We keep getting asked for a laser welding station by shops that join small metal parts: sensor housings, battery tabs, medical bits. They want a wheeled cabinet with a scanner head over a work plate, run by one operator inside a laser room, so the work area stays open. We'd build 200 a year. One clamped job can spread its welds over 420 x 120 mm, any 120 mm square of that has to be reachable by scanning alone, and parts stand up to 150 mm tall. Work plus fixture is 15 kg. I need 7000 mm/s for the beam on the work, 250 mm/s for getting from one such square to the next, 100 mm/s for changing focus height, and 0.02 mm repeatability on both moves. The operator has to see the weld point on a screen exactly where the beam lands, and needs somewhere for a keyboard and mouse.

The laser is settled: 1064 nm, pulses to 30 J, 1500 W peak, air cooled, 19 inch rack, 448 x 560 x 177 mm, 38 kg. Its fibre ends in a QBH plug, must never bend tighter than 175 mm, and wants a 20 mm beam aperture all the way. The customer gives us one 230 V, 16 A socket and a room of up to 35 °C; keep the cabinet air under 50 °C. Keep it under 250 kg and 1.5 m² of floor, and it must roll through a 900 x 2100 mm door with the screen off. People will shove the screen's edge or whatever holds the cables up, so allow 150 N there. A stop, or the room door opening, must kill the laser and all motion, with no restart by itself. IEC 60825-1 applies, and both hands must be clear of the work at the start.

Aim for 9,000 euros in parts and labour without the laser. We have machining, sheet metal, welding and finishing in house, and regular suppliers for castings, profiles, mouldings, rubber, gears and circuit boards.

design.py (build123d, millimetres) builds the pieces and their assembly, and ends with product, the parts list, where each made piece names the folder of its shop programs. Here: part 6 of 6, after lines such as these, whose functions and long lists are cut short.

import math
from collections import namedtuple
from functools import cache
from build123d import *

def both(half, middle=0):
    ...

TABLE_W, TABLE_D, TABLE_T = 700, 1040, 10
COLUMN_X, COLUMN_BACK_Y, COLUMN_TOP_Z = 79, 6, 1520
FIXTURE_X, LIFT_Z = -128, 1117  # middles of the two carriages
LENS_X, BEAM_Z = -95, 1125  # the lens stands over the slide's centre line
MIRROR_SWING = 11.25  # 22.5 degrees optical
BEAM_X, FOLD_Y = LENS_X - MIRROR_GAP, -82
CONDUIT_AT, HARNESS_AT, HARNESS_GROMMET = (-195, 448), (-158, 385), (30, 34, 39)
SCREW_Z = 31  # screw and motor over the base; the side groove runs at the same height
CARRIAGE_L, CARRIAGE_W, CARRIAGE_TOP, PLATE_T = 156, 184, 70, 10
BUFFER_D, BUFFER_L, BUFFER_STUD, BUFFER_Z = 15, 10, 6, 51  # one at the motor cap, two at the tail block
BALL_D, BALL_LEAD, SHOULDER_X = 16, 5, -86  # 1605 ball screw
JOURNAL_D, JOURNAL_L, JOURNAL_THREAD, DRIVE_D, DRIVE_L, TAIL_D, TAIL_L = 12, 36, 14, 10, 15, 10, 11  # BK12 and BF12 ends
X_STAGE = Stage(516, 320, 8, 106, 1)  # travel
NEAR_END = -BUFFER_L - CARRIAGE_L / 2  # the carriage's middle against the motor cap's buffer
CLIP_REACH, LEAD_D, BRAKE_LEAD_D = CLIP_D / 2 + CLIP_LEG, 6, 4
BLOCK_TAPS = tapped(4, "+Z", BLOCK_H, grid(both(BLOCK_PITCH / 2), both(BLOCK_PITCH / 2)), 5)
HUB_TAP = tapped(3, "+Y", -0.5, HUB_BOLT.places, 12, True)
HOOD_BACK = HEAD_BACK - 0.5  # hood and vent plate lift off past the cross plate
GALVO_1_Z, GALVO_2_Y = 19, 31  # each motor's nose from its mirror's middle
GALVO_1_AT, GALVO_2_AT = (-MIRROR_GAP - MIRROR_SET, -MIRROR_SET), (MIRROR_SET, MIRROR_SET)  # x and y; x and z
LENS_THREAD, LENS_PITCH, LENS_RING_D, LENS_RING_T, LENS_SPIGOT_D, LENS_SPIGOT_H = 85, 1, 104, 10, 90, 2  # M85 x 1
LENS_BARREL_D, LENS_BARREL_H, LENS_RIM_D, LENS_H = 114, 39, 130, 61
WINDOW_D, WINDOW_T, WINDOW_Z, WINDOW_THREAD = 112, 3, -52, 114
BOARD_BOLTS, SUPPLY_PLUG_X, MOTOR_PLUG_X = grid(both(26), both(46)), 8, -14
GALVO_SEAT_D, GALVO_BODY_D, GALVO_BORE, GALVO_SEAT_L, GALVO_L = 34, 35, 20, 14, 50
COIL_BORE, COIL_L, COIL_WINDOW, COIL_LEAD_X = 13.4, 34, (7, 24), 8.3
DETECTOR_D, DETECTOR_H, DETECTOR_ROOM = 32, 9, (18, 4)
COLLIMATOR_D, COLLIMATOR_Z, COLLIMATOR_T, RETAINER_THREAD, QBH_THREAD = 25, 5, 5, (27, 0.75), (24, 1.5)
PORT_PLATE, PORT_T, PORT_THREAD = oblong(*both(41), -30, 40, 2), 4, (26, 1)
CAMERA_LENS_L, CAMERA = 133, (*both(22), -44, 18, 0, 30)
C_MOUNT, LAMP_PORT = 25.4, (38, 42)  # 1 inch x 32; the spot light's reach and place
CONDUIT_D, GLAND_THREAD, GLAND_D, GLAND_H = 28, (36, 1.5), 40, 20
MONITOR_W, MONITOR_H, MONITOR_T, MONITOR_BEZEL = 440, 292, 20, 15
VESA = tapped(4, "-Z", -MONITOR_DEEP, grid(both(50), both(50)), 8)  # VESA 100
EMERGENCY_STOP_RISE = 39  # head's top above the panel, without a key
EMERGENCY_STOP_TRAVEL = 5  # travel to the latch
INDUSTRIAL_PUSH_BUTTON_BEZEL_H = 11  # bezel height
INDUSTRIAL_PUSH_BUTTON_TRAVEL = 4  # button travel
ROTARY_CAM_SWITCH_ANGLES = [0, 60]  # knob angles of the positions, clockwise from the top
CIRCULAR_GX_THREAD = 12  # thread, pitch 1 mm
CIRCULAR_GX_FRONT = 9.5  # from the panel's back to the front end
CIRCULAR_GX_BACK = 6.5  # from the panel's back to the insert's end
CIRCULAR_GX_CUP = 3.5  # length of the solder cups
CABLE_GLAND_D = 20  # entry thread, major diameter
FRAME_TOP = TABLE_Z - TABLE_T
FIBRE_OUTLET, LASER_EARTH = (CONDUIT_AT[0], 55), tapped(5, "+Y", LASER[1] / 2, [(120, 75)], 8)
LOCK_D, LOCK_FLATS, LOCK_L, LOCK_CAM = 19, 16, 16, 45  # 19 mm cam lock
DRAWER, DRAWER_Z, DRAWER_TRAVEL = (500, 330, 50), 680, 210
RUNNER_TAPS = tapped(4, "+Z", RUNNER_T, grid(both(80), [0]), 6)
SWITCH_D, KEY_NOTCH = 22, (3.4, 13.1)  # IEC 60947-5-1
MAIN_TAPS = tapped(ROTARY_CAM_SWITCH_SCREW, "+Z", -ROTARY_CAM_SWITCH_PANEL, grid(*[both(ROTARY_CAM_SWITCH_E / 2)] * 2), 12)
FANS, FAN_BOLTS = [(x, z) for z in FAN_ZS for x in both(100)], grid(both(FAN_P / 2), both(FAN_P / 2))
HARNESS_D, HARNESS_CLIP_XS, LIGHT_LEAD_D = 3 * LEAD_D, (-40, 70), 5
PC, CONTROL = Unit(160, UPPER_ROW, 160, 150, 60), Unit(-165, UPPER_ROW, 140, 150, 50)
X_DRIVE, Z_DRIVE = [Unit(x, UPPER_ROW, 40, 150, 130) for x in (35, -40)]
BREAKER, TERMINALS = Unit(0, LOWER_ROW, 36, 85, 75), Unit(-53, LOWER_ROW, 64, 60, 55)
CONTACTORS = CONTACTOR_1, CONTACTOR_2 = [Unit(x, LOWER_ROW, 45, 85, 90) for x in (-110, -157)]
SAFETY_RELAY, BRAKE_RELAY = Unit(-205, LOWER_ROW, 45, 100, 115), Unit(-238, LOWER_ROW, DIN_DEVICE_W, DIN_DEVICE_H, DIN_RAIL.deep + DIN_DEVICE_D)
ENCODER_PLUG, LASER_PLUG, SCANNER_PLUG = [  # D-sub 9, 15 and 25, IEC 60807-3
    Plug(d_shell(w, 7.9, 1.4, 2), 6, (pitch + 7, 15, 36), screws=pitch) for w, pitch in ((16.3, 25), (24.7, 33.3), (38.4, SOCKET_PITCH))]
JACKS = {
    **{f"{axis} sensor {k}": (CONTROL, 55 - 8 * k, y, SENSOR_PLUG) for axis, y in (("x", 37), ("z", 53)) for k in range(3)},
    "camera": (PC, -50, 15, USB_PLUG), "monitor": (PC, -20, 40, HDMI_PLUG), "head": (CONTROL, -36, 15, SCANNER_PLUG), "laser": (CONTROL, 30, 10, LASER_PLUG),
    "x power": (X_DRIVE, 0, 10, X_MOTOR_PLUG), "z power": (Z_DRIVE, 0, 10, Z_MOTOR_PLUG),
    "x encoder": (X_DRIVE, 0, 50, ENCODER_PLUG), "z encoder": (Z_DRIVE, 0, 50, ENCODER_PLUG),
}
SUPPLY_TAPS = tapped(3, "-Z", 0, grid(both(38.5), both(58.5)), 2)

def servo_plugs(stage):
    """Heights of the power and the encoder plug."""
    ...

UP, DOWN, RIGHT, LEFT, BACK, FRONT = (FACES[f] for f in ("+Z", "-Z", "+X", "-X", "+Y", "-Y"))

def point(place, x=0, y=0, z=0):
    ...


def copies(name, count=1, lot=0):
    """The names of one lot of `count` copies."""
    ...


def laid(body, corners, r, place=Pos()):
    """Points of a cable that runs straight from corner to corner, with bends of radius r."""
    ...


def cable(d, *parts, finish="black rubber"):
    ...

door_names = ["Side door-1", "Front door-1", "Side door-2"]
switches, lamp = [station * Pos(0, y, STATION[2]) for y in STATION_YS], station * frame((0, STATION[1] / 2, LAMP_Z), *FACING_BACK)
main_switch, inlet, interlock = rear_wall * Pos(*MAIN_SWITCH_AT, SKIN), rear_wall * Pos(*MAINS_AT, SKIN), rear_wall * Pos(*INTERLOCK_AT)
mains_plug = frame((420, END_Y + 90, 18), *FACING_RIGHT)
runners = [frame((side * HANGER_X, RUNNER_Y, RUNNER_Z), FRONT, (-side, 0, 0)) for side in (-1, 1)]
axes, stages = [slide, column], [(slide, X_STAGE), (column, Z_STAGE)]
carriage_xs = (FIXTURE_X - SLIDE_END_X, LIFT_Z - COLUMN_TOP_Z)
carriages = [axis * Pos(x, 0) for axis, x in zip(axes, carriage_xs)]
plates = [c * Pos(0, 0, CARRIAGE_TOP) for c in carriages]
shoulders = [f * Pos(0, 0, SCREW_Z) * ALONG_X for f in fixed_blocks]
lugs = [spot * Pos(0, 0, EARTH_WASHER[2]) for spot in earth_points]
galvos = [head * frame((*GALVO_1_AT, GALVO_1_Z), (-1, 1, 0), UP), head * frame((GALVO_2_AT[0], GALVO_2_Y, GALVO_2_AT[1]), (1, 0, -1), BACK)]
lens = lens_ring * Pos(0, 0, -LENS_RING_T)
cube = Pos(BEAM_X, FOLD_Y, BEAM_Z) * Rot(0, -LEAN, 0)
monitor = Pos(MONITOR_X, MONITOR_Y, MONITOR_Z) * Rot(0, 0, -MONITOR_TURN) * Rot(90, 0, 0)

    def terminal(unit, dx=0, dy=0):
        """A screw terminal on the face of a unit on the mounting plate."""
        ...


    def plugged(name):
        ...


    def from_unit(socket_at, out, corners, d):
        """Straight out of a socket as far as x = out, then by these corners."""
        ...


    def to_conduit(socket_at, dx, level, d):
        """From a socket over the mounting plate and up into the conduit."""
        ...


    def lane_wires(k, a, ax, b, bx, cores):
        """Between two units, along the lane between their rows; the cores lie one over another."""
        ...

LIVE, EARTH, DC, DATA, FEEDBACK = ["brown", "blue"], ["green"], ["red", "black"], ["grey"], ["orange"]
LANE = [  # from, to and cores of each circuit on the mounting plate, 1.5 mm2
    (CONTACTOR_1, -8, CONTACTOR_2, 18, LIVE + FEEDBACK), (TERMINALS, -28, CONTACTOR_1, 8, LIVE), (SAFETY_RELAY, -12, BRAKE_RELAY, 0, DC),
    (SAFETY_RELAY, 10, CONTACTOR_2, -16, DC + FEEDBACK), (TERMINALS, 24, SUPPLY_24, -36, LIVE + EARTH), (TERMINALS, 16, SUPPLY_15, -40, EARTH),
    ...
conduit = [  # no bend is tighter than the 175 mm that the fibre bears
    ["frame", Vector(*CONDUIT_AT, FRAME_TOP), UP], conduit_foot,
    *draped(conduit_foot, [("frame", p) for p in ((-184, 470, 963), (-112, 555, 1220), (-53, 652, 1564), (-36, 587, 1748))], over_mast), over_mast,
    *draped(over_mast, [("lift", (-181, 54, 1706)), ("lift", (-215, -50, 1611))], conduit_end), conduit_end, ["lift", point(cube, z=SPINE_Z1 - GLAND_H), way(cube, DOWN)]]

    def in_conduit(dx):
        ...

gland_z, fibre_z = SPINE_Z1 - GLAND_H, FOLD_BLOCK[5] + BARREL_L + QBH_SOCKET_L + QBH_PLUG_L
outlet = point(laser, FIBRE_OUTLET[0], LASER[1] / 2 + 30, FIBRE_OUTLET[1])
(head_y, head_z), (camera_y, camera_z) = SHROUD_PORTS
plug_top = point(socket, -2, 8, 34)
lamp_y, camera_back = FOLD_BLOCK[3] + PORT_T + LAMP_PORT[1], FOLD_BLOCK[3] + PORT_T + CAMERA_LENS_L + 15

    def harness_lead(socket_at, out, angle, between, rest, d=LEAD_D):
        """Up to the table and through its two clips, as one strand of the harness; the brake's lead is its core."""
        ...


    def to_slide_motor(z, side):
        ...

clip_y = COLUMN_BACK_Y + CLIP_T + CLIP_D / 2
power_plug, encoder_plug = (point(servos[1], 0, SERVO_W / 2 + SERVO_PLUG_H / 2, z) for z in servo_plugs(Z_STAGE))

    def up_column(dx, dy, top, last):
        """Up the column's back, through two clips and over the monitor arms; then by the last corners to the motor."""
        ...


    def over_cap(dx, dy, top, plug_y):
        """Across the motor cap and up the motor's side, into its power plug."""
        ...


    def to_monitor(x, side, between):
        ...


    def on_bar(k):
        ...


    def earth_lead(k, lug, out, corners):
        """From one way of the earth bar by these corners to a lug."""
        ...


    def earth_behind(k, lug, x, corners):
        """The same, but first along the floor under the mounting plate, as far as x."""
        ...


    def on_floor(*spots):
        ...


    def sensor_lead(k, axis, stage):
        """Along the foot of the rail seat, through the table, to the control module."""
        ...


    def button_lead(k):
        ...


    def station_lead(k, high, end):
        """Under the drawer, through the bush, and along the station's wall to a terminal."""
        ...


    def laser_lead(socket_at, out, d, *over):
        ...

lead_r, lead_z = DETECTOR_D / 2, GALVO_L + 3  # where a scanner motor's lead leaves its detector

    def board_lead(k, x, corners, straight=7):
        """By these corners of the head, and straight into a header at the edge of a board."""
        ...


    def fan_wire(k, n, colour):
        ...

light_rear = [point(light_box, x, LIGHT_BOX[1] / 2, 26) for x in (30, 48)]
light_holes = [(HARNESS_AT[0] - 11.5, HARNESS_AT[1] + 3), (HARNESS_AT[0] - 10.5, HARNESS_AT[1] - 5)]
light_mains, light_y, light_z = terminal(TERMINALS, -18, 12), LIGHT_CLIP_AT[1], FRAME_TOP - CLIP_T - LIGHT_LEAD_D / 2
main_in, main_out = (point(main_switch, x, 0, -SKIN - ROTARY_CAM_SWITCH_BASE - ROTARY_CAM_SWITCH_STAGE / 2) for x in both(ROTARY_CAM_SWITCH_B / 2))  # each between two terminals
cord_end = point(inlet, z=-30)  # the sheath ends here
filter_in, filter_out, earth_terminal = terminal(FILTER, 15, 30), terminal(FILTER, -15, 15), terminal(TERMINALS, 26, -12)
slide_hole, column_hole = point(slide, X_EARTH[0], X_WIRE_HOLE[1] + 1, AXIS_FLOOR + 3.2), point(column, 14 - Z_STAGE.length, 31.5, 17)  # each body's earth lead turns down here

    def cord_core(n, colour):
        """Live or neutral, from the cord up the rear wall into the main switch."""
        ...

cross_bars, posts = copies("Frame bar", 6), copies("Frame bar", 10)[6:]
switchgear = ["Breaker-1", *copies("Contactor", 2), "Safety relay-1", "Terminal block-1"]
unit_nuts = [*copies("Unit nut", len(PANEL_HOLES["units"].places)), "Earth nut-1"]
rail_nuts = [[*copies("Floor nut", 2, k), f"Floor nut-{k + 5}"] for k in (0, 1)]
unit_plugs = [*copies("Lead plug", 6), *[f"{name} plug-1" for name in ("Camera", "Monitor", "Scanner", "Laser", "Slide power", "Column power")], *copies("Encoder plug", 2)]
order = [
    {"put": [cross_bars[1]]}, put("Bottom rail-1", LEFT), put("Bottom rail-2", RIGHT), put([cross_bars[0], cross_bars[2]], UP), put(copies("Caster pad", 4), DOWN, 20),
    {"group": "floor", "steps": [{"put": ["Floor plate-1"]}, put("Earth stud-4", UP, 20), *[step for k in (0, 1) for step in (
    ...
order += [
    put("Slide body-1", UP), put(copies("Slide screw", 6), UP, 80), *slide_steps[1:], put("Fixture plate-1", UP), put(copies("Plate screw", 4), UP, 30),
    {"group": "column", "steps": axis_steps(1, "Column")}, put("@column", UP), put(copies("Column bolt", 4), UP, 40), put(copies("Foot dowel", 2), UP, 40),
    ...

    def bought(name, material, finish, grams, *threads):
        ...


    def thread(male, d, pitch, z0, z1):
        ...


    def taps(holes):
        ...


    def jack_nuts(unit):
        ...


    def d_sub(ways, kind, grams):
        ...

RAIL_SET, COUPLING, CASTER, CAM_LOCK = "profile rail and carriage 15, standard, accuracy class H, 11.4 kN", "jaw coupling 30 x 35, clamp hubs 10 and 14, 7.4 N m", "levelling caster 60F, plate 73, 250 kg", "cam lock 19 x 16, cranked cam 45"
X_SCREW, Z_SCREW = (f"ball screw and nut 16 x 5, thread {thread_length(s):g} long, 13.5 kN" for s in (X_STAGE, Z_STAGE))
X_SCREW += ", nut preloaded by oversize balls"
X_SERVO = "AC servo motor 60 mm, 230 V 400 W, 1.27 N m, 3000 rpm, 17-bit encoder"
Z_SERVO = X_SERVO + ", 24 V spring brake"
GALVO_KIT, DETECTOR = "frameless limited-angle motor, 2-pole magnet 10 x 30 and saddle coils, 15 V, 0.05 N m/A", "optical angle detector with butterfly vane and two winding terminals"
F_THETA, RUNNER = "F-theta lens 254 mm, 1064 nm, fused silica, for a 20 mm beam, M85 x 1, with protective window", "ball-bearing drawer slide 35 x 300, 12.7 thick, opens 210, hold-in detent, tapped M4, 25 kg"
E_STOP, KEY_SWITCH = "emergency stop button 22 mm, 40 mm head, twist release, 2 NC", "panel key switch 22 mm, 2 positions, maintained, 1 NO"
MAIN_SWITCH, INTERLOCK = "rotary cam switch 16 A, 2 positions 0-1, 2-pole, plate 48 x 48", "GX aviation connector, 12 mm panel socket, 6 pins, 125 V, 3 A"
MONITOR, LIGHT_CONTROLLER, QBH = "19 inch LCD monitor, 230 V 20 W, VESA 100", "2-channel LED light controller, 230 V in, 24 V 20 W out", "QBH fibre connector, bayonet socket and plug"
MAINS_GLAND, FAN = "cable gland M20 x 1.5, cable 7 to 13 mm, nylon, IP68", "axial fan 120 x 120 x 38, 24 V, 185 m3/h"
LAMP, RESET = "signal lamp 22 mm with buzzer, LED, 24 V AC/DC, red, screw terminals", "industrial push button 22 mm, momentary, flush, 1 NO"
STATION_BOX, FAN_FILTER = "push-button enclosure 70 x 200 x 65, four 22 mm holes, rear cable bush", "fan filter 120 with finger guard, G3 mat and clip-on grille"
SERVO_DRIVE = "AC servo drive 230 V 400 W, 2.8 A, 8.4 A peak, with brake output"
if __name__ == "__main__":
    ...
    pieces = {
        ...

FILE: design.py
        "Long standoff": bought("hexagon standoff M3 x 15, male-female", "brass", "nickel", 3.3, thread(True, 3, 0.5, 0, -6), thread(False, 3, 0.5, 15, 10)),
        "Slide rail": bought(RAIL_SET, "bearing steel", "ground steel", 709),
        "Column rail": bought(RAIL_SET, "bearing steel", "ground steel", 825),
        "Rail block": bought(RAIL_SET, "bearing steel", "ground steel", 180, *taps(BLOCK_TAPS)),
        "Slide ball screw": bought(X_SCREW, "bearing steel", "bright steel", 649, thread(True, JOURNAL_D, 1, -JOURNAL_L, JOURNAL_THREAD - JOURNAL_L)),
        "Column ball screw": bought(Z_SCREW, "bearing steel", "bright steel", 765, thread(True, JOURNAL_D, 1, -JOURNAL_L, JOURNAL_THREAD - JOURNAL_L)),
        "Slide ball nut": bought(X_SCREW, "bearing steel", "grey steel", 220),
        "Column ball nut": bought(Z_SCREW, "bearing steel", "grey steel", 220),
        "Screw hub": bought(COUPLING, "aluminium", "aluminium", 22, *taps(HUB_TAP)),
        "Motor hub": bought(COUPLING, "aluminium", "aluminium", 20, *taps(HUB_TAP)),
        "Coupling spider": bought(COUPLING, "TPU", "red plastic", 6),
        "Slide motor": bought(X_SERVO, "aluminium", "black paint", 900),
        "Slide rotor": bought(X_SERVO, "steel", "bright steel", 300),
        "Column motor": bought(Z_SERVO, "aluminium", "black paint", 1400),
        "Column rotor": bought(Z_SERVO, "steel", "bright steel", 300),
        "Limit sensor": bought("flat inductive proximity sensor 27 x 10 x 6, 24 V, 3 mm", "ABS", "black plastic", 5),
        "Buffer": bought("urethane buffer 15 x 10, 90 Shore A, with stud M4 x 6", "rubber", "black rubber", 3, thread(True, 4, 0.7, 0, -BUFFER_STUD)),
        "Galvo coil": bought(GALVO_KIT, "copper", "copper", 28),
        "Lead grommet": bought("neoprene cable sleeve 1 x 1.5, 6.5 long", "rubber CR", "black rubber", 0.01),
        "Galvo magnet": bought(GALVO_KIT, "neodymium", "nickel", 18),
        "Position detector": bought(DETECTOR, "PBT-GF30", "black plastic", 8),
        "Detector vane": bought(DETECTOR, "PBT-GF30", "black plastic", 0.2),
        "First mirror": bought("scan mirror X, 20 mm beam, coated fused silica", "glass", "chrome", 5),
        "Second mirror": bought("scan mirror Y, 20 mm beam, coated fused silica", "glass", "chrome", 10),
        "Fold mirror": bought("dichroic mirror 32 x 26 x 3, 45 degrees, 1064 nm", "glass", "clear", 5.5),
        "Collimating lens": bought("plano-convex lens 25 mm, f 100, fused silica", "glass", "clear", 6),
        "Lens retainer": bought("optic retaining ring M27 x 0.75", "aluminium", "black anodised aluminium", 2, thread(True, *RETAINER_THREAD, 0, -4)),
        "Field lens barrel": bought(F_THETA, "aluminium", "black paint", 750, thread(True, LENS_THREAD, LENS_PITCH, 0, 8), thread(False, WINDOW_THREAD, LENS_PITCH, -LENS_H, WINDOW_Z - WINDOW_T)),
        "Upper element": bought(F_THETA, "glass", "clear", 91),
        "Middle element": bought(F_THETA, "glass", "clear", 138),
        "Lower element": bought(F_THETA, "glass", "clear", 192),
        "Protective window": bought(F_THETA, "glass", "clear", 65),
        "Window seal": bought(F_THETA, "rubber FKM", "black rubber", 2),
        "Window ring": bought(F_THETA, "aluminium", "black paint", 18, thread(True, WINDOW_THREAD, LENS_PITCH, 0, -4)),
        "Fibre socket": bought(QBH, "stainless steel", "stainless steel", 280, thread(True, *QBH_THREAD, 0, -10)),
        "Fibre plug": bought(QBH, "stainless steel", "stainless steel", 300),
        "Camera lens": bought("C-mount viewing lens with coaxial LED spot light 24 V 3 W", "aluminium", "aluminium", 260, thread(True, *PORT_THREAD, 0, -PORT_T), thread(True, C_MOUNT, 0.794, CAMERA_LENS_L, CAMERA_LENS_L + 4)),
        "Camera": bought("USB industrial camera, C-mount, 5 V 2 W", "aluminium", "aluminium", 110, thread(False, C_MOUNT, 0.794, 0, 6)),
        "Head socket": bought("D-sub 25 panel socket", "steel", "nickel", 12),
        "Head plug": bought("D-sub 25 plug with side-entry hood", "ABS", "dark grey plastic", 35),
        "Conduit gland": bought("split conduit gland M36 x 1.5 for 28 mm corrugated conduit", "PA6", "black plastic", 18, thread(True, *GLAND_THREAD, 0, -TABLE_T)),
        "Shroud grommet": bought("rubber grommet for a 16 mm hole, 16 x 12, 1.5 mm panel", "rubber", "black rubber", 1.4) | {"flexible": True},
        "Table grommet": bought("rubber grommet for a 34 mm hole, 10 mm panel", "rubber", "black rubber", 4) | {"flexible": True},
        "Monitor": bought(MONITOR, "ABS", "#1d1f22 plastic", 2000, *taps(VESA)),
        "Screen": bought(MONITOR, "glass", "#050506 plastic", 600),
        "Light controller": bought(LIGHT_CONTROLLER, "steel", "black paint", 520),
        "Light knob": bought(LIGHT_CONTROLLER, "ABS", "dark grey plastic", 3),
        "Start button": bought("panel push button 22 mm, momentary, domed, green, 5 A", "aluminium", "#0b8a4c plastic", 28, thread(True, 22, 1, 0, -20)),
        "Emergency stop": bought(E_STOP, "PA6", "yellow plastic", 14, thread(True, SWITCH_D, 1.5, -13, -0.5)),
        "Stop head": bought(E_STOP, "PA6", "red plastic", 14),
        "Stop ring": bought(E_STOP, "PA6", "grey plastic", 4, thread(False, SWITCH_D, 1.5, -8, -2)),
        "Stop contacts": bought(E_STOP, "PA6", "grey plastic", 28),
        "Key switch": bought(KEY_SWITCH, "PA6", "black plastic", 12, thread(True, SWITCH_D, 1.5, -2, -16)),
        "Key lock": bought(KEY_SWITCH, "zinc alloy", "chrome", 24),
        "Key ring": bought(KEY_SWITCH, "PA6", "grey plastic", 2.5, thread(False, SWITCH_D, 1.5, -2, -7)),
        "Key contacts": bought(KEY_SWITCH, "PA6", "grey plastic", 20),
        "Reset switch": bought(RESET, "PA66", "black plastic", 12, thread(True, SWITCH_D, 1.5, -1, -14)),
        "Reset button": bought(RESET, "PC", "blue plastic", 2.5),
        "Reset ring": bought(RESET, "PA66", "grey plastic", 3, thread(False, SWITCH_D, 1.5, -2, -7)),
        "Reset contacts": bought(RESET, "PA66", "grey plastic", 19),
        "Emission lamp": bought(LAMP, "PC", "red plastic", 17.3, thread(True, SWITCH_D, 1.5, 0, -27)),
        "Lamp ring": bought(LAMP, "PA6", "black plastic", 2, thread(False, SWITCH_D, 1.5, -2, -7)),
        "Station base": bought(STATION_BOX, "PC", "grey plastic", 100),
        "Station cover": bought(STATION_BOX, "PC", "yellow plastic", 60),
        "Main switch": bought(MAIN_SWITCH, "ABS", "grey plastic", 9),
        "Main knob": bought(MAIN_SWITCH, "PA6", "black plastic", 8),
        "Main contacts": bought(MAIN_SWITCH, "PA6", "black plastic", 46, *taps(MAIN_TAPS)),
        "Interlock socket": bought(INTERLOCK, "zinc alloy", "nickel", 5.2, thread(True, CIRCULAR_GX_THREAD, 1, 0, CIRCULAR_GX_FRONT)),
        "Interlock insert": bought(INTERLOCK, "phenolic", "black plastic", 0.6),
        "Interlock pins": bought(INTERLOCK, "brass", "brass", 0.4),
        "Interlock nut": bought(INTERLOCK, "brass", "nickel", 1, thread(False, CIRCULAR_GX_THREAD, 1, 2, 4)),
        "Panel nut": bought("hex panel nut M22 x 1", "brass", "nickel", 7, thread(False, 22, 1, 0, 4)),

        "Mains gland": bought(MAINS_GLAND, "PA6", "black plastic", 6.5, thread(True, CABLE_GLAND_D, 1.5, 1, -8)),
        "Gland seal": bought(MAINS_GLAND, "rubber", "black rubber", 2.1),
        "Gland cap": bought(MAINS_GLAND, "PA6", "black plastic", 4.2),
        "Gland nut": bought(MAINS_GLAND, "PA6", "black plastic", 2, thread(False, CABLE_GLAND_D, 1.5, -2, -8)),
        "Mains plug": bought("earthed mains plug 250 V 16 A", "PVC", "black plastic", 50),
        "Fan": bought(FAN, "PBT-GF30", "black plastic", 180),
        "Fan rotor": bought(FAN, "PBT-GF30", "dark grey plastic", 124),
        "Fan leads": bought(FAN, "copper wire in pvc", "red plastic", 0.18),
        "Filter holder": bought(FAN_FILTER, "ABS", "black plastic", 48),
        "Filter mat": bought(FAN_FILTER, "polyester felt", "white plastic", 6),
        "Filter grille": bought(FAN_FILTER, "ABS", "black plastic", 12),
        "Laser source": bought("QCW fibre laser 1064 nm, 150/1500 W, pulses to 30 J, air cooled, 230 V 1000 W, 19 inch", "steel", "dark grey paint", 38000, *taps(LASER_EARTH)),
        "Industrial PC": bought("fanless industrial PC, 230 V 60 W", "aluminium", "dark grey paint", 1800),
        "Control module": bought("scan and motion controller, USB, XY2-100, 2 step axes, 24 V 10 W", "aluminium", "#2c5aa0 paint", 700, *jack_nuts(CONTROL)),
        "Servo drive": bought(SERVO_DRIVE, "ABS", "black plastic", 800, *jack_nuts(X_DRIVE)),
        "Coding key": bought(SERVO_DRIVE, "PA6", "red plastic", 0.04),
        "Lead plug": bought("keyed latching sensor plug, 3 ways, 13 x 7.4, 32 V 3 A", "PA6", "grey plastic", 3),
        "Camera plug": bought("USB-A plug, moulded on its cable", "PVC", "black plastic", 7),
        "Monitor plug": bought("HDMI type A plug, moulded on its cable", "PVC", "black plastic", 10),
        "Scanner plug": d_sub(25, SCANNER_PLUG, 35), "Laser plug": d_sub(15, LASER_PLUG, 26), "Encoder plug": d_sub(9, ENCODER_PLUG, 20),
        **{f"{name} power plug": bought(f"latching power plug, 4 ways at 7.62, 400 V 12 A, coded {code}", "PA6", "green plastic", 16) for name, code in (("Slide", "left"), ("Column", "right"))},
        "Mains filter": bought("mains filter 250 V 16 A", "steel", "nickel", 450),
        "Control supply": bought("enclosed power supply 24 V 150 W, 6.5 A", "aluminium", "aluminium", 480, *taps(SUPPLY_TAPS)),
        "Scanner supply": bought("enclosed dual power supply 200 W, +15 V 8 A and -15 V 5 A", "aluminium", "aluminium", 600, *taps(SUPPLY_TAPS)),
        "DIN rail": bought("DIN rail 35 x 7.5, 300 long", "steel", "zinc steel", 100),
        "Breaker": bought("circuit breaker 2-pole C16, 230 V 16 A", "PA6", "white plastic", 230),
        "Contactor": bought("contactor 230 V 18 A with mirror contact, coil 24 V", "PA6", "grey plastic", 380),
        "Safety relay": bought("two-channel safety relay with two-hand inputs, monitored reset and feedback loop, 24 V", "PA6", "yellow plastic", 260),
        "Brake relay": bought("interface relay 24 V 6 A", "PA6-GF30 V0", "light grey plastic", 29.3),
        "Terminal block": bought("DIN rail terminal block, 12 ways of 4 clamps, 250 V 24 A", "PA6", "grey plastic", 120),
        "Earth bar": bought("brass earth bar 12 x 12, 11 ways", "brass", "brass", 200),
        "Earth lug": bought("ring terminal M5, 2.5 mm2", "copper", "tin", 2),
        "Earth washer": bought("toothed lock washer DIN 6797 A 5.3", "spring steel", "zinc steel", 0.3),
        "Keyboard": bought("wireless keyboard with touchpad", "ABS", "black plastic", 390),
        "Runner channel": bought(RUNNER, "steel", "zinc steel", 170),
        "Runner bar": bought(RUNNER, "steel", "zinc steel", 120, *taps(RUNNER_TAPS)),
        "Lock barrel": bought(CAM_LOCK, "zinc", "chrome", 35, thread(True, LOCK_D, 1, 0, -LOCK_L)),
        "Lock nut": bought(CAM_LOCK, "steel", "zinc steel", 3, thread(False, LOCK_D, 1, 0, 3)),
        "Lock cam": bought(CAM_LOCK, "steel", "zinc steel", 15),
        "Caster": bought(CASTER, "aluminium", "#e8e2d0 paint", 480),
        "Caster wheel": bought(CASTER, "PA6", "black plastic", 60),
        "Caster foot": bought(CASTER, "steel", "black rubber", 110),
    }

    def carried(k, name):
        counts = {"Carriage": 1, "Rail block": 4, "Block screw": 16, "Nut housing": 1, "Housing screw": 4, "Flange screw": 6, "Sensor flag": 1, "Flag screw": 2, "Plate screw": 4, "Plate dowel": 2}
        return [f"{name} ball nut-1", *[c for piece, count in counts.items() for c in copies(piece, count, k)]]

    def spindle(k, name):
        counts = {"Fixed bearing inner": 2, "Bearing spacer": 1, "Bearing nut": 2, "Tail bearing inner": 1, "Circlip": 1, "Screw hub": 1, "Coupling spider": 1, "Motor hub": 1, "Hub screw": 1}
        return [f"{name} ball screw-1", f"{name} rotor-1", f"Hub screw-{k + 3}", *[c for piece, count in counts.items() for c in copies(piece, count, k)]]

    def scanner_rotor(k, glass):
        counts = {"Galvo magnet": 1, "Stub shaft": 2, "Galvo bearing inner": 2, "Mirror mount": 1, "Stop pin": 1, "Detector vane": 1}
        return [glass, *[c for piece, count in counts.items() for c in copies(piece, count, k)]]

    ON_LIFT = {
        1: ["Lift plate", "Bracket web", "Bracket pad", "Cross plate", "Scanner block", "Scanner hood", "Vent plate", "Service lid", "Head socket", "Head plug", "Lens ring", "Field lens barrel",
            "Upper element", "Middle element", "Lower element", "Protective window", "Window seal", "Window ring", "Fold block", "Mirror seat", "Fold mirror", "Collimator barrel", "Collimating lens", "Lens retainer",
            "Fibre socket", "Fibre plug", "Port plate", "Camera lens", "Camera", "Top plate", "Left shroud", "Right shroud", "Fold cover", "Blanking screw"],
        2: ["Galvo sleeve", "Galvo coil", "Wave washer", "Position detector", "Galvo set screw", "Driver board", "Vent screw", "Jack screw", "Seat screw", "Spine", "Shroud grommet"],
        3: ["Hood screw"],
        4: ["Head dowel", "Galvo bell", "Lead grommet", "Galvo bearing outer", "Detector screw", "Long standoff", "Board screw", "Lid screw", "Lens ring screw", "Fold block screw", "Barrel screw",
            "Port screw", "Spine screw", "Top plate screw", "Bell dowel", "Stop pad", "Fold cover screw"],
        5: ["Cross plate screw"], 6: ["Web screw", "Bracket dowel", "Head screw", "Short standoff"], 9: ["Shroud screw"],
    }

    def pairs(firsts, seconds, how):
        return [[a, b, how] for a, b in zip(firsts, seconds)]

    def onto(firsts, second, how):
        return [[a, second, how] for a in firsts]

    joins = [
        # MIG fillets on the frame; stitch welds on floor, skins and shelf; spot welds on doors and drawer
        *[j for k, name in enumerate(("Bottom rail", "Side rail")) for n, rail in enumerate(copies(name, 2))
          for j in onto([*copies("Frame bar", 3, k), *posts[2 * n:2 * n + 2], ("Left skin-1", "Right skin-1")[n]], rail, "weld")],
        *[j for k in (0, 1) for j in onto(copies("Caster pad", 2, k), f"Bottom rail-{k + 1}", "weld")],
        *onto(cross_bars[:3] + copies("Laser rail", 2), "Floor plate-1", "weld"), *[j for bar in cross_bars[3:5] for j in onto(copies("Drawer hanger", 2), bar, "weld")],
        *pairs(copies("Plate post", 2), cross_bars[4:], "weld"),
        *onto(cross_bars[0::3] + copies("Station stud", 2), "Front skin-1", "weld"), *onto(cross_bars[2::3], "Rear skin-1", "weld"),
        *[j for k, name in enumerate(door_names) for j in onto(copies("Door catch", 4, k), name, "weld")],
        ["Mouse shelf-1", "Right skin-1", "weld"],  # four plug welds go on through the skin to the side rail, which carries the shelf
        ["Drawer front-1", "Drawer-1", "weld"], ["Mast tube-1", "Mast flange-1", "weld"],
        *onto(copies("Keyboard ledge", 2), "Drawer-1", "weld"), *[["Keyboard-1", ledge, "rests"] for ledge in copies("Keyboard ledge", 2)],
        *pairs(copies("Earth stud", 4), [*door_names, "Floor plate-1"], "weld"), *onto(unit_nuts, "Mounting plate-1", "press"),
        *[j for k in (0, 1) for j in (
            *onto(copies("Hanger nut", 2, k), f"Drawer hanger-{k + 1}", "press"), *onto(rail_nuts[k], f"Laser rail-{k + 1}", "press"),
            *onto(copies("Table nut", 3, k), f"Side rail-{k + 1}", "crimp"), *onto(copies("Mounting nut", 2, k), f"Plate post-{k + 1}", "crimp"))],
        *[[plug, {PC: "Industrial PC-1", CONTROL: "Control module-1", X_DRIVE: "Servo drive-1", Z_DRIVE: "Servo drive-2"}[unit], "snap"]
          for plug, (unit, _, _, kind) in zip(unit_plugs, JACKS.values()) if kind.latch],
        ["Key contacts-1", "Key switch-1", "press"],  # the carrier has a clamp of its own
        ["Interlock insert-1", "Interlock socket-1", "glue"],  # the insert comes fixed in its shell
        *onto([*switchgear, "Brake relay-1"], "DIN rail-1", "snap"), ["Table grommet-1", "Table top-1", "snap"], *onto(copies("Shroud grommet", 2), "Right shroud-1", "snap"),
        *[j for k, name in enumerate(("Slide", "Column")) for j in (
            *onto(copies("Support dowel", 4, k), f"{name} body-1", "press"), *onto(copies("Plate dowel", 2, k), f"Carriage-{k + 1}", "press"),
            *onto(copies("Fixed bearing inner", 2, k) + copies("Tail bearing inner", 1, k), f"{name} ball screw-1", "press"),  # push fits, held by the nuts and the circlip
            [f"Screw hub-{k + 1}", f"{name} ball screw-1", "clamp"], [f"Motor hub-{k + 1}", f"{name} rotor-1", "clamp"])],
        *onto(copies("Cover pin", 2), "End cap-1", "press"), *onto(copies("Cover pin", 2, 1) + copies("Foot dowel", 2), "Column foot-1", "press"),
        *onto(copies("Bracket dowel", 4), "Bracket web-1", "press"), *onto(copies("Bracket dowel", 2, 2), "Bracket pad-1", "press"),
        *onto(copies("Head dowel", 2), "Scanner block-1", "press"), *onto(copies("Head dowel", 2, 1), "Cross plate-1", "press"),
        *[j for k in (0, 1) for j in (
            [f"Galvo coil-{k + 1}", f"Galvo sleeve-{k + 1}", "glue"], *onto(copies("Galvo bell", 2, k), f"Galvo sleeve-{k + 1}", "glue"),
            *onto(copies("Lead grommet", 2, k), f"Galvo bell-{2 * k + 2}", "glue"), *onto(copies("Stop pad", 2, k), f"Galvo bell-{2 * k + 1}", "glue"),
            *onto(copies("Bell dowel", 2, k), f"Galvo sleeve-{k + 1}", "press"),
            *onto(copies("Stub shaft", 2, k), f"Galvo magnet-{k + 1}", "glue"), [f"Stop pin-{k + 1}", f"Stub shaft-{2 * k + 1}", "press"],
            [f"Mirror mount-{k + 1}", f"Stub shaft-{2 * k + 1}", "glue"], [f"Detector vane-{k + 1}", f"Stub shaft-{2 * k + 2}", "glue"])],
        *pairs(copies("Galvo bearing inner", 4), copies("Stub shaft", 4), "press"),
        *pairs(["First mirror-1", "Second mirror-1", "Fold mirror-1"], ["Mirror mount-1", "Mirror mount-2", "Mirror seat-1"], "glue"),
        *onto(["Upper element-1", "Middle element-1", "Lower element-1"], "Field lens barrel-1", "glue"),  # held by the lens's own threaded rings
    ]
    ranges = [[NEAR_END - stage.travel - x, NEAR_END - x] for (_, stage), x in zip(stages, carriage_xs)]
    SERVO_FORCE = round(1.27 * 2 * math.pi * 0.9 / (BALL_LEAD / 1000))  # N at the nut, from 1.27 N m
    FOCUS_LIFT, FIELD = 145, 6.8  # lift to 290 mm over the plate; shaft angle at the edge of the 120 mm field
    under_lens = both(18, LENS_X - FIXTURE_X)  # two fields, side by side on the plate
    weld_square = [{"move": {"mirror 1": a * FIELD, "mirror 2": b * FIELD}, "seconds": 0.2} for a, b in ((1, 1), (-1, 1), (-1, -1), (1, -1), (1, 1), (0, 0))]

    product = {
        "name": "Galvo laser welding station",
        "yearly": 200,
        "pieces": pieces,
        "bodies": {
            "frame": ["Table top-1"],
            "slide": [*carried(0, "Slide"), "Fixture plate-1"],
            "lift": [*carried(1, "Column"), "Conduit gland-2", *[c for count, names in ON_LIFT.items() for name in names for c in copies(name, count)]],
            "x spindle": spindle(0, "Slide"), "z spindle": spindle(1, "Column"),
            "rotor 1": scanner_rotor(0, "First mirror-1"), "rotor 2": scanner_rotor(1, "Second mirror-1"),
            "drawer": ["Drawer-1", "Drawer front-1", "Keyboard-1", *copies("Keyboard ledge", 2), *copies("Runner bar", 2), *copies("Drawer screw", 4)],
            "main knob": ["Main knob-1"], "key": ["Key lock-1"], "stop head": ["Stop head-1"], "reset button": ["Reset button-1"],
        },
        "joins": joins,
        "joints": [
            {"name": "x", "type": "slide", "on": "frame", "moves": "slide", "at": point(carriages[0], z=SCREW_Z), "axis": RIGHT, "range": ranges[0]},
            {"name": "z", "type": "slide", "on": "frame", "moves": "lift", "at": point(carriages[1], z=SCREW_Z), "axis": UP, "range": ranges[1]},
            {"name": "x screw", "type": "hinge", "on": "frame", "moves": "x spindle", "at": point(shoulders[0]), "axis": RIGHT},
            {"name": "z screw", "type": "hinge", "on": "frame", "moves": "z spindle", "at": point(shoulders[1]), "axis": UP},
            {"name": "mirror 1", "type": "hinge", "on": "lift", "moves": "rotor 1", "at": point(galvos[0]), "axis": UP, "range": both(MIRROR_SWING)},
            {"name": "mirror 2", "type": "hinge", "on": "lift", "moves": "rotor 2", "at": point(galvos[1]), "axis": BACK, "range": both(MIRROR_SWING)},
            {"name": "drawer", "type": "slide", "on": "frame", "moves": "drawer", "at": point(runners[0]), "axis": FRONT, "range": [0, DRAWER_TRAVEL]},
            {"name": "main switch", "type": "hinge", "on": "frame", "moves": "main knob", "at": point(main_switch), "axis": FRONT, "range": ROTARY_CAM_SWITCH_ANGLES},
            {"name": "key switch", "type": "hinge", "on": "frame", "moves": "key", "at": point(switches[1]), "axis": FRONT, "range": [-90, 0]},
            {"name": "emergency stop", "type": "slide", "on": "frame", "moves": "stop head", "at": point(switches[0], z=EMERGENCY_STOP_RISE), "axis": BACK, "range": [0, EMERGENCY_STOP_TRAVEL]},
            {"name": "reset", "type": "slide", "on": "frame", "moves": "reset button", "at": point(switches[2], z=INDUSTRIAL_PUSH_BUTTON_BEZEL_H), "axis": BACK, "range": [0, INDUSTRIAL_PUSH_BUTTON_TRAVEL]},
        ],
        "stops": [
            *[{"joint": joint, "at": ranges[k][end], "between": [f"Carriage-{k + 1}", f"Buffer-{3 * k + 2 - end}"]} for k, joint in enumerate("xz") for end in (0, 1)],
            {"joint": "drawer", "at": 0, "between": ["Drawer front-1", cross_bars[3]]},
            {"joint": "drawer", "at": DRAWER_TRAVEL, "between": ["Runner bar-1", "Runner channel-1"]},
        ],
        "couples": [
            {"follows": "x screw", "drive": "x", "ratio": -360 / BALL_LEAD, "between": ["Slide ball screw-1", "Slide ball nut-1"], "unit": True},
            {"follows": "z screw", "drive": "z", "ratio": -360 / BALL_LEAD, "between": ["Column ball screw-1", "Column ball nut-1"], "unit": True},
        ],
        "drives": [
            {"joint": "x", "by": ["Slide motor-1", "Slide rotor-1"], "rated": SERVO_FORCE, "peak": 3 * SERVO_FORCE, "speed": 250},
            {"joint": "z", "by": ["Column motor-1", "Column rotor-1"], "rated": SERVO_FORCE, "peak": 3 * SERVO_FORCE, "speed": 100, "brake": True},
            {"joint": "mirror 1", "by": ["Galvo coil-1", "Galvo magnet-1"], "rated": 0.05, "peak": 0.15, "speed": 800},
            {"joint": "mirror 2", "by": ["Galvo coil-2", "Galvo magnet-2"], "rated": 0.05, "peak": 0.15, "speed": 800},
        ],
        "tools": [
            {"on": "Fixture plate-1", "at": point(plates[0], z=PLATE_T), "payload_kg": 15},
            {"on": "Field lens barrel-1", "at": point(lens, z=-LENS_H), "payload_kg": 2},  # an air knife or a ring light
        ],
        # 230 V 16 A: plug, gland, main switch, breaker, filter, terminals. Always on: PC, monitor, light controller and control supply.
        #   Behind two contactors in series: laser (4.5 A), both servo drives and the scanner supply, so a stop cuts all four drives.
        # Earth: the cord's core goes straight to the earth bar. From there one lead each goes to the terminals, the mounting plate, the laser,
        #   the table, the slide, the column, the three doors and the frame.
        # Servo drives, 2.8 A and 8.4 A peak: a coded power plug and a D-sub 9 encoder plug for each motor; the leads run in the harness.
        # Brake, 24 V 0.3 A, by a lead of its own: through the safety relay and the brake relay in series. The brake relay's coil hangs on the
        #   column drive's brake output, which is on only while the motor holds the load.
        # 24 V 6.5 A, control supply: safety relay, contactor coils, brake, emission lamp, control module, six sensors, four fans.
        # +15 V 8 A and -15 V 5 A, scanner supply: by the control module and the head cable (with XY2-100) to both driver boards, each of which
        #   drives one scanner motor (1 A, 3 A peak) and reads its detector by one lead. The laser fires only while both status lines say ready.
        # Stop circuit: emergency stop and the laser room's door (two channels each, the door by the interlock socket) and the key switch go to
        #   the safety relay, which drops both contactors and the brake and opens the laser's interlock. It also checks the two-hand start.
        #   It arms again only by the reset button, and only if both contactors' mirror contacts have closed. While it is armed, the emission
        #   lamp burns and sounds, and two pins of the interlock socket feed the room's warning light.
        # Camera: USB from the PC. Its spot light: 24 V from the light controller. Both run in the conduit, with the fibre.
        "cables": [
            cable(CONDUIT_D, conduit, finish="black plastic"),
            cable(6, laid("frame", [tuple(outlet), (*CONDUIT_AT, outlet.Z), (*CONDUIT_AT, FRAME_TOP)], 200), in_conduit(0), laid("lift", [(0, 0, gland_z), (0, 0, fibre_z)], 0, cube), finish="yellow plastic"),
            cable(6, to_conduit(plugged("head"), 6.2, 728, 6),
                  laid("lift", [*[tuple(point(cube, *c)) for c in ((6.2, 0, gland_z), (6.2, 0, 325), (16, head_y, 270), (16, head_y, head_z))], (plug_top.X, FOLD_Y + head_y, point(cube, 80, 0, head_z).Z), tuple(plug_top)], 22)),
            cable(4, to_conduit(plugged("camera"), -5.2, 735, 4),
                  laid("lift", [(-5.2, 0, gland_z), (-5.2, 0, 335), (-5.2, 15, 305), (20, camera_y - 2, 240), (20, camera_y - 2, camera_z), (66, camera_y - 2, camera_z), (66, camera_back, 0), (-CAMERA[0], camera_back, 0)], 14, cube)),
            cable(3, laid("frame", [tuple(light_rear[0]), (*light_holes[0], light_rear[0].Z), (*light_holes[0], 750), (CONDUIT_AT[0] - 9, CONDUIT_AT[1], 750), (CONDUIT_AT[0] - 9, CONDUIT_AT[1], FRAME_TOP)], 11), in_conduit(-9),
                  laid("lift", [(-9, 0, gland_z), (-9, 0, 335), (-9, 20, 300), (20, camera_y + 2.5, 235), (20, camera_y + 2.5, camera_z), (58, camera_y + 2.5, camera_z), (58, lamp_y, 0), (LAMP_PORT[0], lamp_y, 0)], 11, cube)),
            cable(LIGHT_LEAD_D, from_unit(light_mains, 145, [(145, light_mains.Y, light_z), (145, light_y, light_z), (-90, light_y, light_z), (-120, light_y, 762), (light_holes[1][0], light_y, 762),
                                                             (*light_holes[1], 762), (*light_holes[1], light_rear[1].Z), tuple(light_rear[1])], LIGHT_LEAD_D)),
            harness_lead(plugged("x encoder"), 230, 300, [(202, 115, 842), (230, 20, 834)], to_slide_motor(servo_plugs(X_STAGE)[1], 1)),
            harness_lead(plugged("x power"), 238, 0, [(200, 110, 852), (224, 18, 830)], to_slide_motor(servo_plugs(X_STAGE)[0], -1)),
            harness_lead(plugged("z encoder"), 246, 240, [(189, 97, 862), (175, 44, 950)], up_column(-LEAD_D / 2, 0, COLUMN_TOP_Z - 70, [(encoder_plug.X - 3, y, z) for y, z in (
                (clip_y, COLUMN_TOP_Z - 20), (clip_y, encoder_plug.Z), (encoder_plug.Y + 12, encoder_plug.Z))])),
            harness_lead(terminal(BRAKE_RELAY, 0, -14), 254, 0, [(194, 106, 866), (180, 49, 953)], over_cap(0, BRAKE_LEAD_D, COLUMN_TOP_Z + 25, 1.5), BRAKE_LEAD_D),
            harness_lead(plugged("z power"), 262, 180, [(193, 100, 866), (183, 44, 953)], over_cap(LEAD_D / 2, 0, COLUMN_TOP_Z + 18, -5)),
            harness_lead(plugged("monitor"), 270, 120, [(179, 98, 886), (192, 35, 999)], to_monitor(75, -1, [(172, 16, 1182), (222, -26, 1198), (330, -52, 1168), (420, -66, 1152)])),
            harness_lead(terminal(TERMINALS, 20, 12), 278, 60, [(183, 104, 884), (188, 36, 1013)], to_monitor(-75, 1, [(176, 16, 1175), (218, -30, 1190), (285, -50, 1164)])),
            # in the head: twelve cores from the socket to each board, in a loop that lets the hood come off, and six from each board to its motor
            board_lead(0, SUPPLY_PLUG_X, [(20, HOOD_BACK - 9, 65), (20, 72, 65), (-36, 72, 68), (-36, 72, 47), (14, 72, 49)], 16),
            board_lead(1, SUPPLY_PLUG_X, [(26, HOOD_BACK - 9, 71), (26, 70, 71), (-30, 67, 57), (-30, 67, 81), (14, 67, 80)], 12),
            board_lead(1, MOTOR_PLUG_X, [(GALVO_1_AT[0], y, GALVO_1_Z + lead_z) for y in (GALVO_1_AT[1] + lead_r, 64)], 10),
            board_lead(0, MOTOR_PLUG_X, [(GALVO_2_AT[0], GALVO_2_Y + lead_z, z) for z in (GALVO_2_AT[1] + lead_r, 56)]),
            # each winding's two ends go through the rear bell to the terminals of its detector
            *[cable(1, laid("lift", [(x, 0, (GALVO_L + COIL_L) / 2), (x, 0, GALVO_L + DETECTOR_ROOM[1])], 0, g), finish=sleeve) for g in galvos for x, sleeve in zip(both(COIL_LEAD_X), ("red plastic", "black plastic"))],
            *[sensor_lead(k, axis, stage) for axis, stage in stages for k in range(3)],
            *[button_lead(k) for k in (0, 1)],
            # key switch, reset button, emission lamp and emergency stop
            station_lead(0, 28, (4.9, -78, 28)), station_lead(1, 20, (-5.2, -10, 20)), station_lead(2, 34, (9.2, 65, 27)), station_lead(3, 25, (9.8, 20, 25)),
            laser_lead(terminal(CONTACTOR_2, 0, -12), 175, 8), laser_lead(terminal(SAFETY_RELAY, 10, -12), 190, 4), laser_lead(plugged("laser"), 210, 6, (plugged("laser").Y, 365)),
            cable(9, laid("frame", [tuple(point(mains_plug)), (cord_end.X, *tuple(point(mains_plug))[1:]), (cord_end.X, point(mains_plug).Y, cord_end.Z), tuple(cord_end)], 32)),
            *[cord_core(n, colour) for n, colour in enumerate(LIVE)],
            cable(7, from_unit(terminal(BREAKER, 0, 12), 150, [(150, 400, main_out.Z), (main_out.X - 27, 445, main_out.Z), (main_out.X - 27, main_out.Y, main_out.Z), tuple(main_out)], 7)),
            cable(7, from_unit(terminal(BREAKER, 0, -12), 145, [(145, filter_in.Y, filter_in.Z), tuple(filter_in)], 7)),
            cable(7, from_unit(terminal(TERMINALS, 10, -12), 130, [(130, filter_out.Y, filter_out.Z), tuple(filter_out)], 7)),
            # earth, 2.5 mm2: from the cord; to the terminals, the mounting plate, the laser, the table, the column and the slide
            cable(3.5, from_unit(on_bar(10), cord_end.X - 2, [(cord_end.X - 2, y, cord_end.Z) for y in (cord_end.Y - 20, cord_end.Y)], 3.5), finish="green plastic"),
            cable(3.5, from_unit(on_bar(2), 160, [(160, earth_terminal.Y, earth_terminal.Z), tuple(earth_terminal)], 3.5), finish="green plastic"),
            earth_lead(0, 0, 70, [(70, on_bar(0).Y, 255)]),
            earth_lead(1, 2, point(lugs[2]).X, []),
            earth_behind(3, 1, 25, [(25, on_bar(3).Y, 772)]),
            earth_behind(4, 4, 17, [(17, on_bar(4).Y, 772), (column_hole.X, column_hole.Y, 772), tuple(column_hole)]),
            earth_behind(5, 3, 0, [(0, on_bar(5).Y, 715), (0, -160, 715), (0, -160, 757), (slide_hole.X, slide_hole.Y, 757), tuple(slide_hole)]),
            # to each door, with slack to lift it off, and to the frame
            earth_behind(6, 6, -150, on_floor((-150, 420), (-230, 420), (-230, 260), (-270, 200), (-270, -440))),
            earth_behind(7, 5, -120, on_floor((-120, 450), (-270, 450), (-270, 290))),
            earth_lead(8, 7, 90, on_floor((90, on_bar(8).Y), (90, 340), (270, 340), (270, -55))),
            earth_lead(9, 8, 110, on_floor((110, on_bar(9).Y))),
            cable(5, from_unit(terminal(SAFETY_RELAY, -10, -12), 225, [(225, 330, SAFETY_RELAY.y - 12), *[tuple(point(interlock, z=-z)) for z in (50, CIRCULAR_GX_BACK + CIRCULAR_GX_CUP)]], 5)),
            *[fan_wire(k, n, colour) for k in range(len(FANS)) for n, colour in enumerate(DC)],
            *[core for k, circuit in enumerate(LANE) for core in lane_wires(k, *circuit)],
        ],
        "order": order,
        "show": [
            {"move": {"z": FOCUS_LIFT, "x": under_lens[0]}, "seconds": 1.5}, *weld_square, {"move": {"x": under_lens[1]}, "seconds": 0.4}, *weld_square,
            {"move": {"z": 230, "x": 180}, "seconds": 0.9}, {"move": {"z": 0, "x": 0}, "seconds": 2.3},
        ],
        "carries": [{"on": ["Fixture plate-1"], "newtons": 150}],
        "spec": {
            "grams": 210000,
            "volts": 230, "watts": 2200, "mates": [["Monitor bracket-1", "VESA 100"], ["Lens ring-1", "M85x1"]],
            "hot": {"Field lens barrel-1": 45},  # no heater: it takes up about 1 % of the beam, an estimate
            "loads": [  # a hand that leans or pushes
                {"on": "Mouse shelf-1", "newtons": 200, "way": DOWN}, {"on": "Side door-1", "newtons": 200, "way": RIGHT}, {"on": "Scanner hood-1", "newtons": 200, "way": DOWN},
                {"on": "Monitor-1", "newtons": 150, "way": BACK, "at": point(monitor, MONITOR_W / 2 - 8)}, {"on": "Mast plug-1", "newtons": 150, "way": FRONT},
                {"on": "Top plate-1", "newtons": 150, "way": LEFT},
            ],
        },
    }
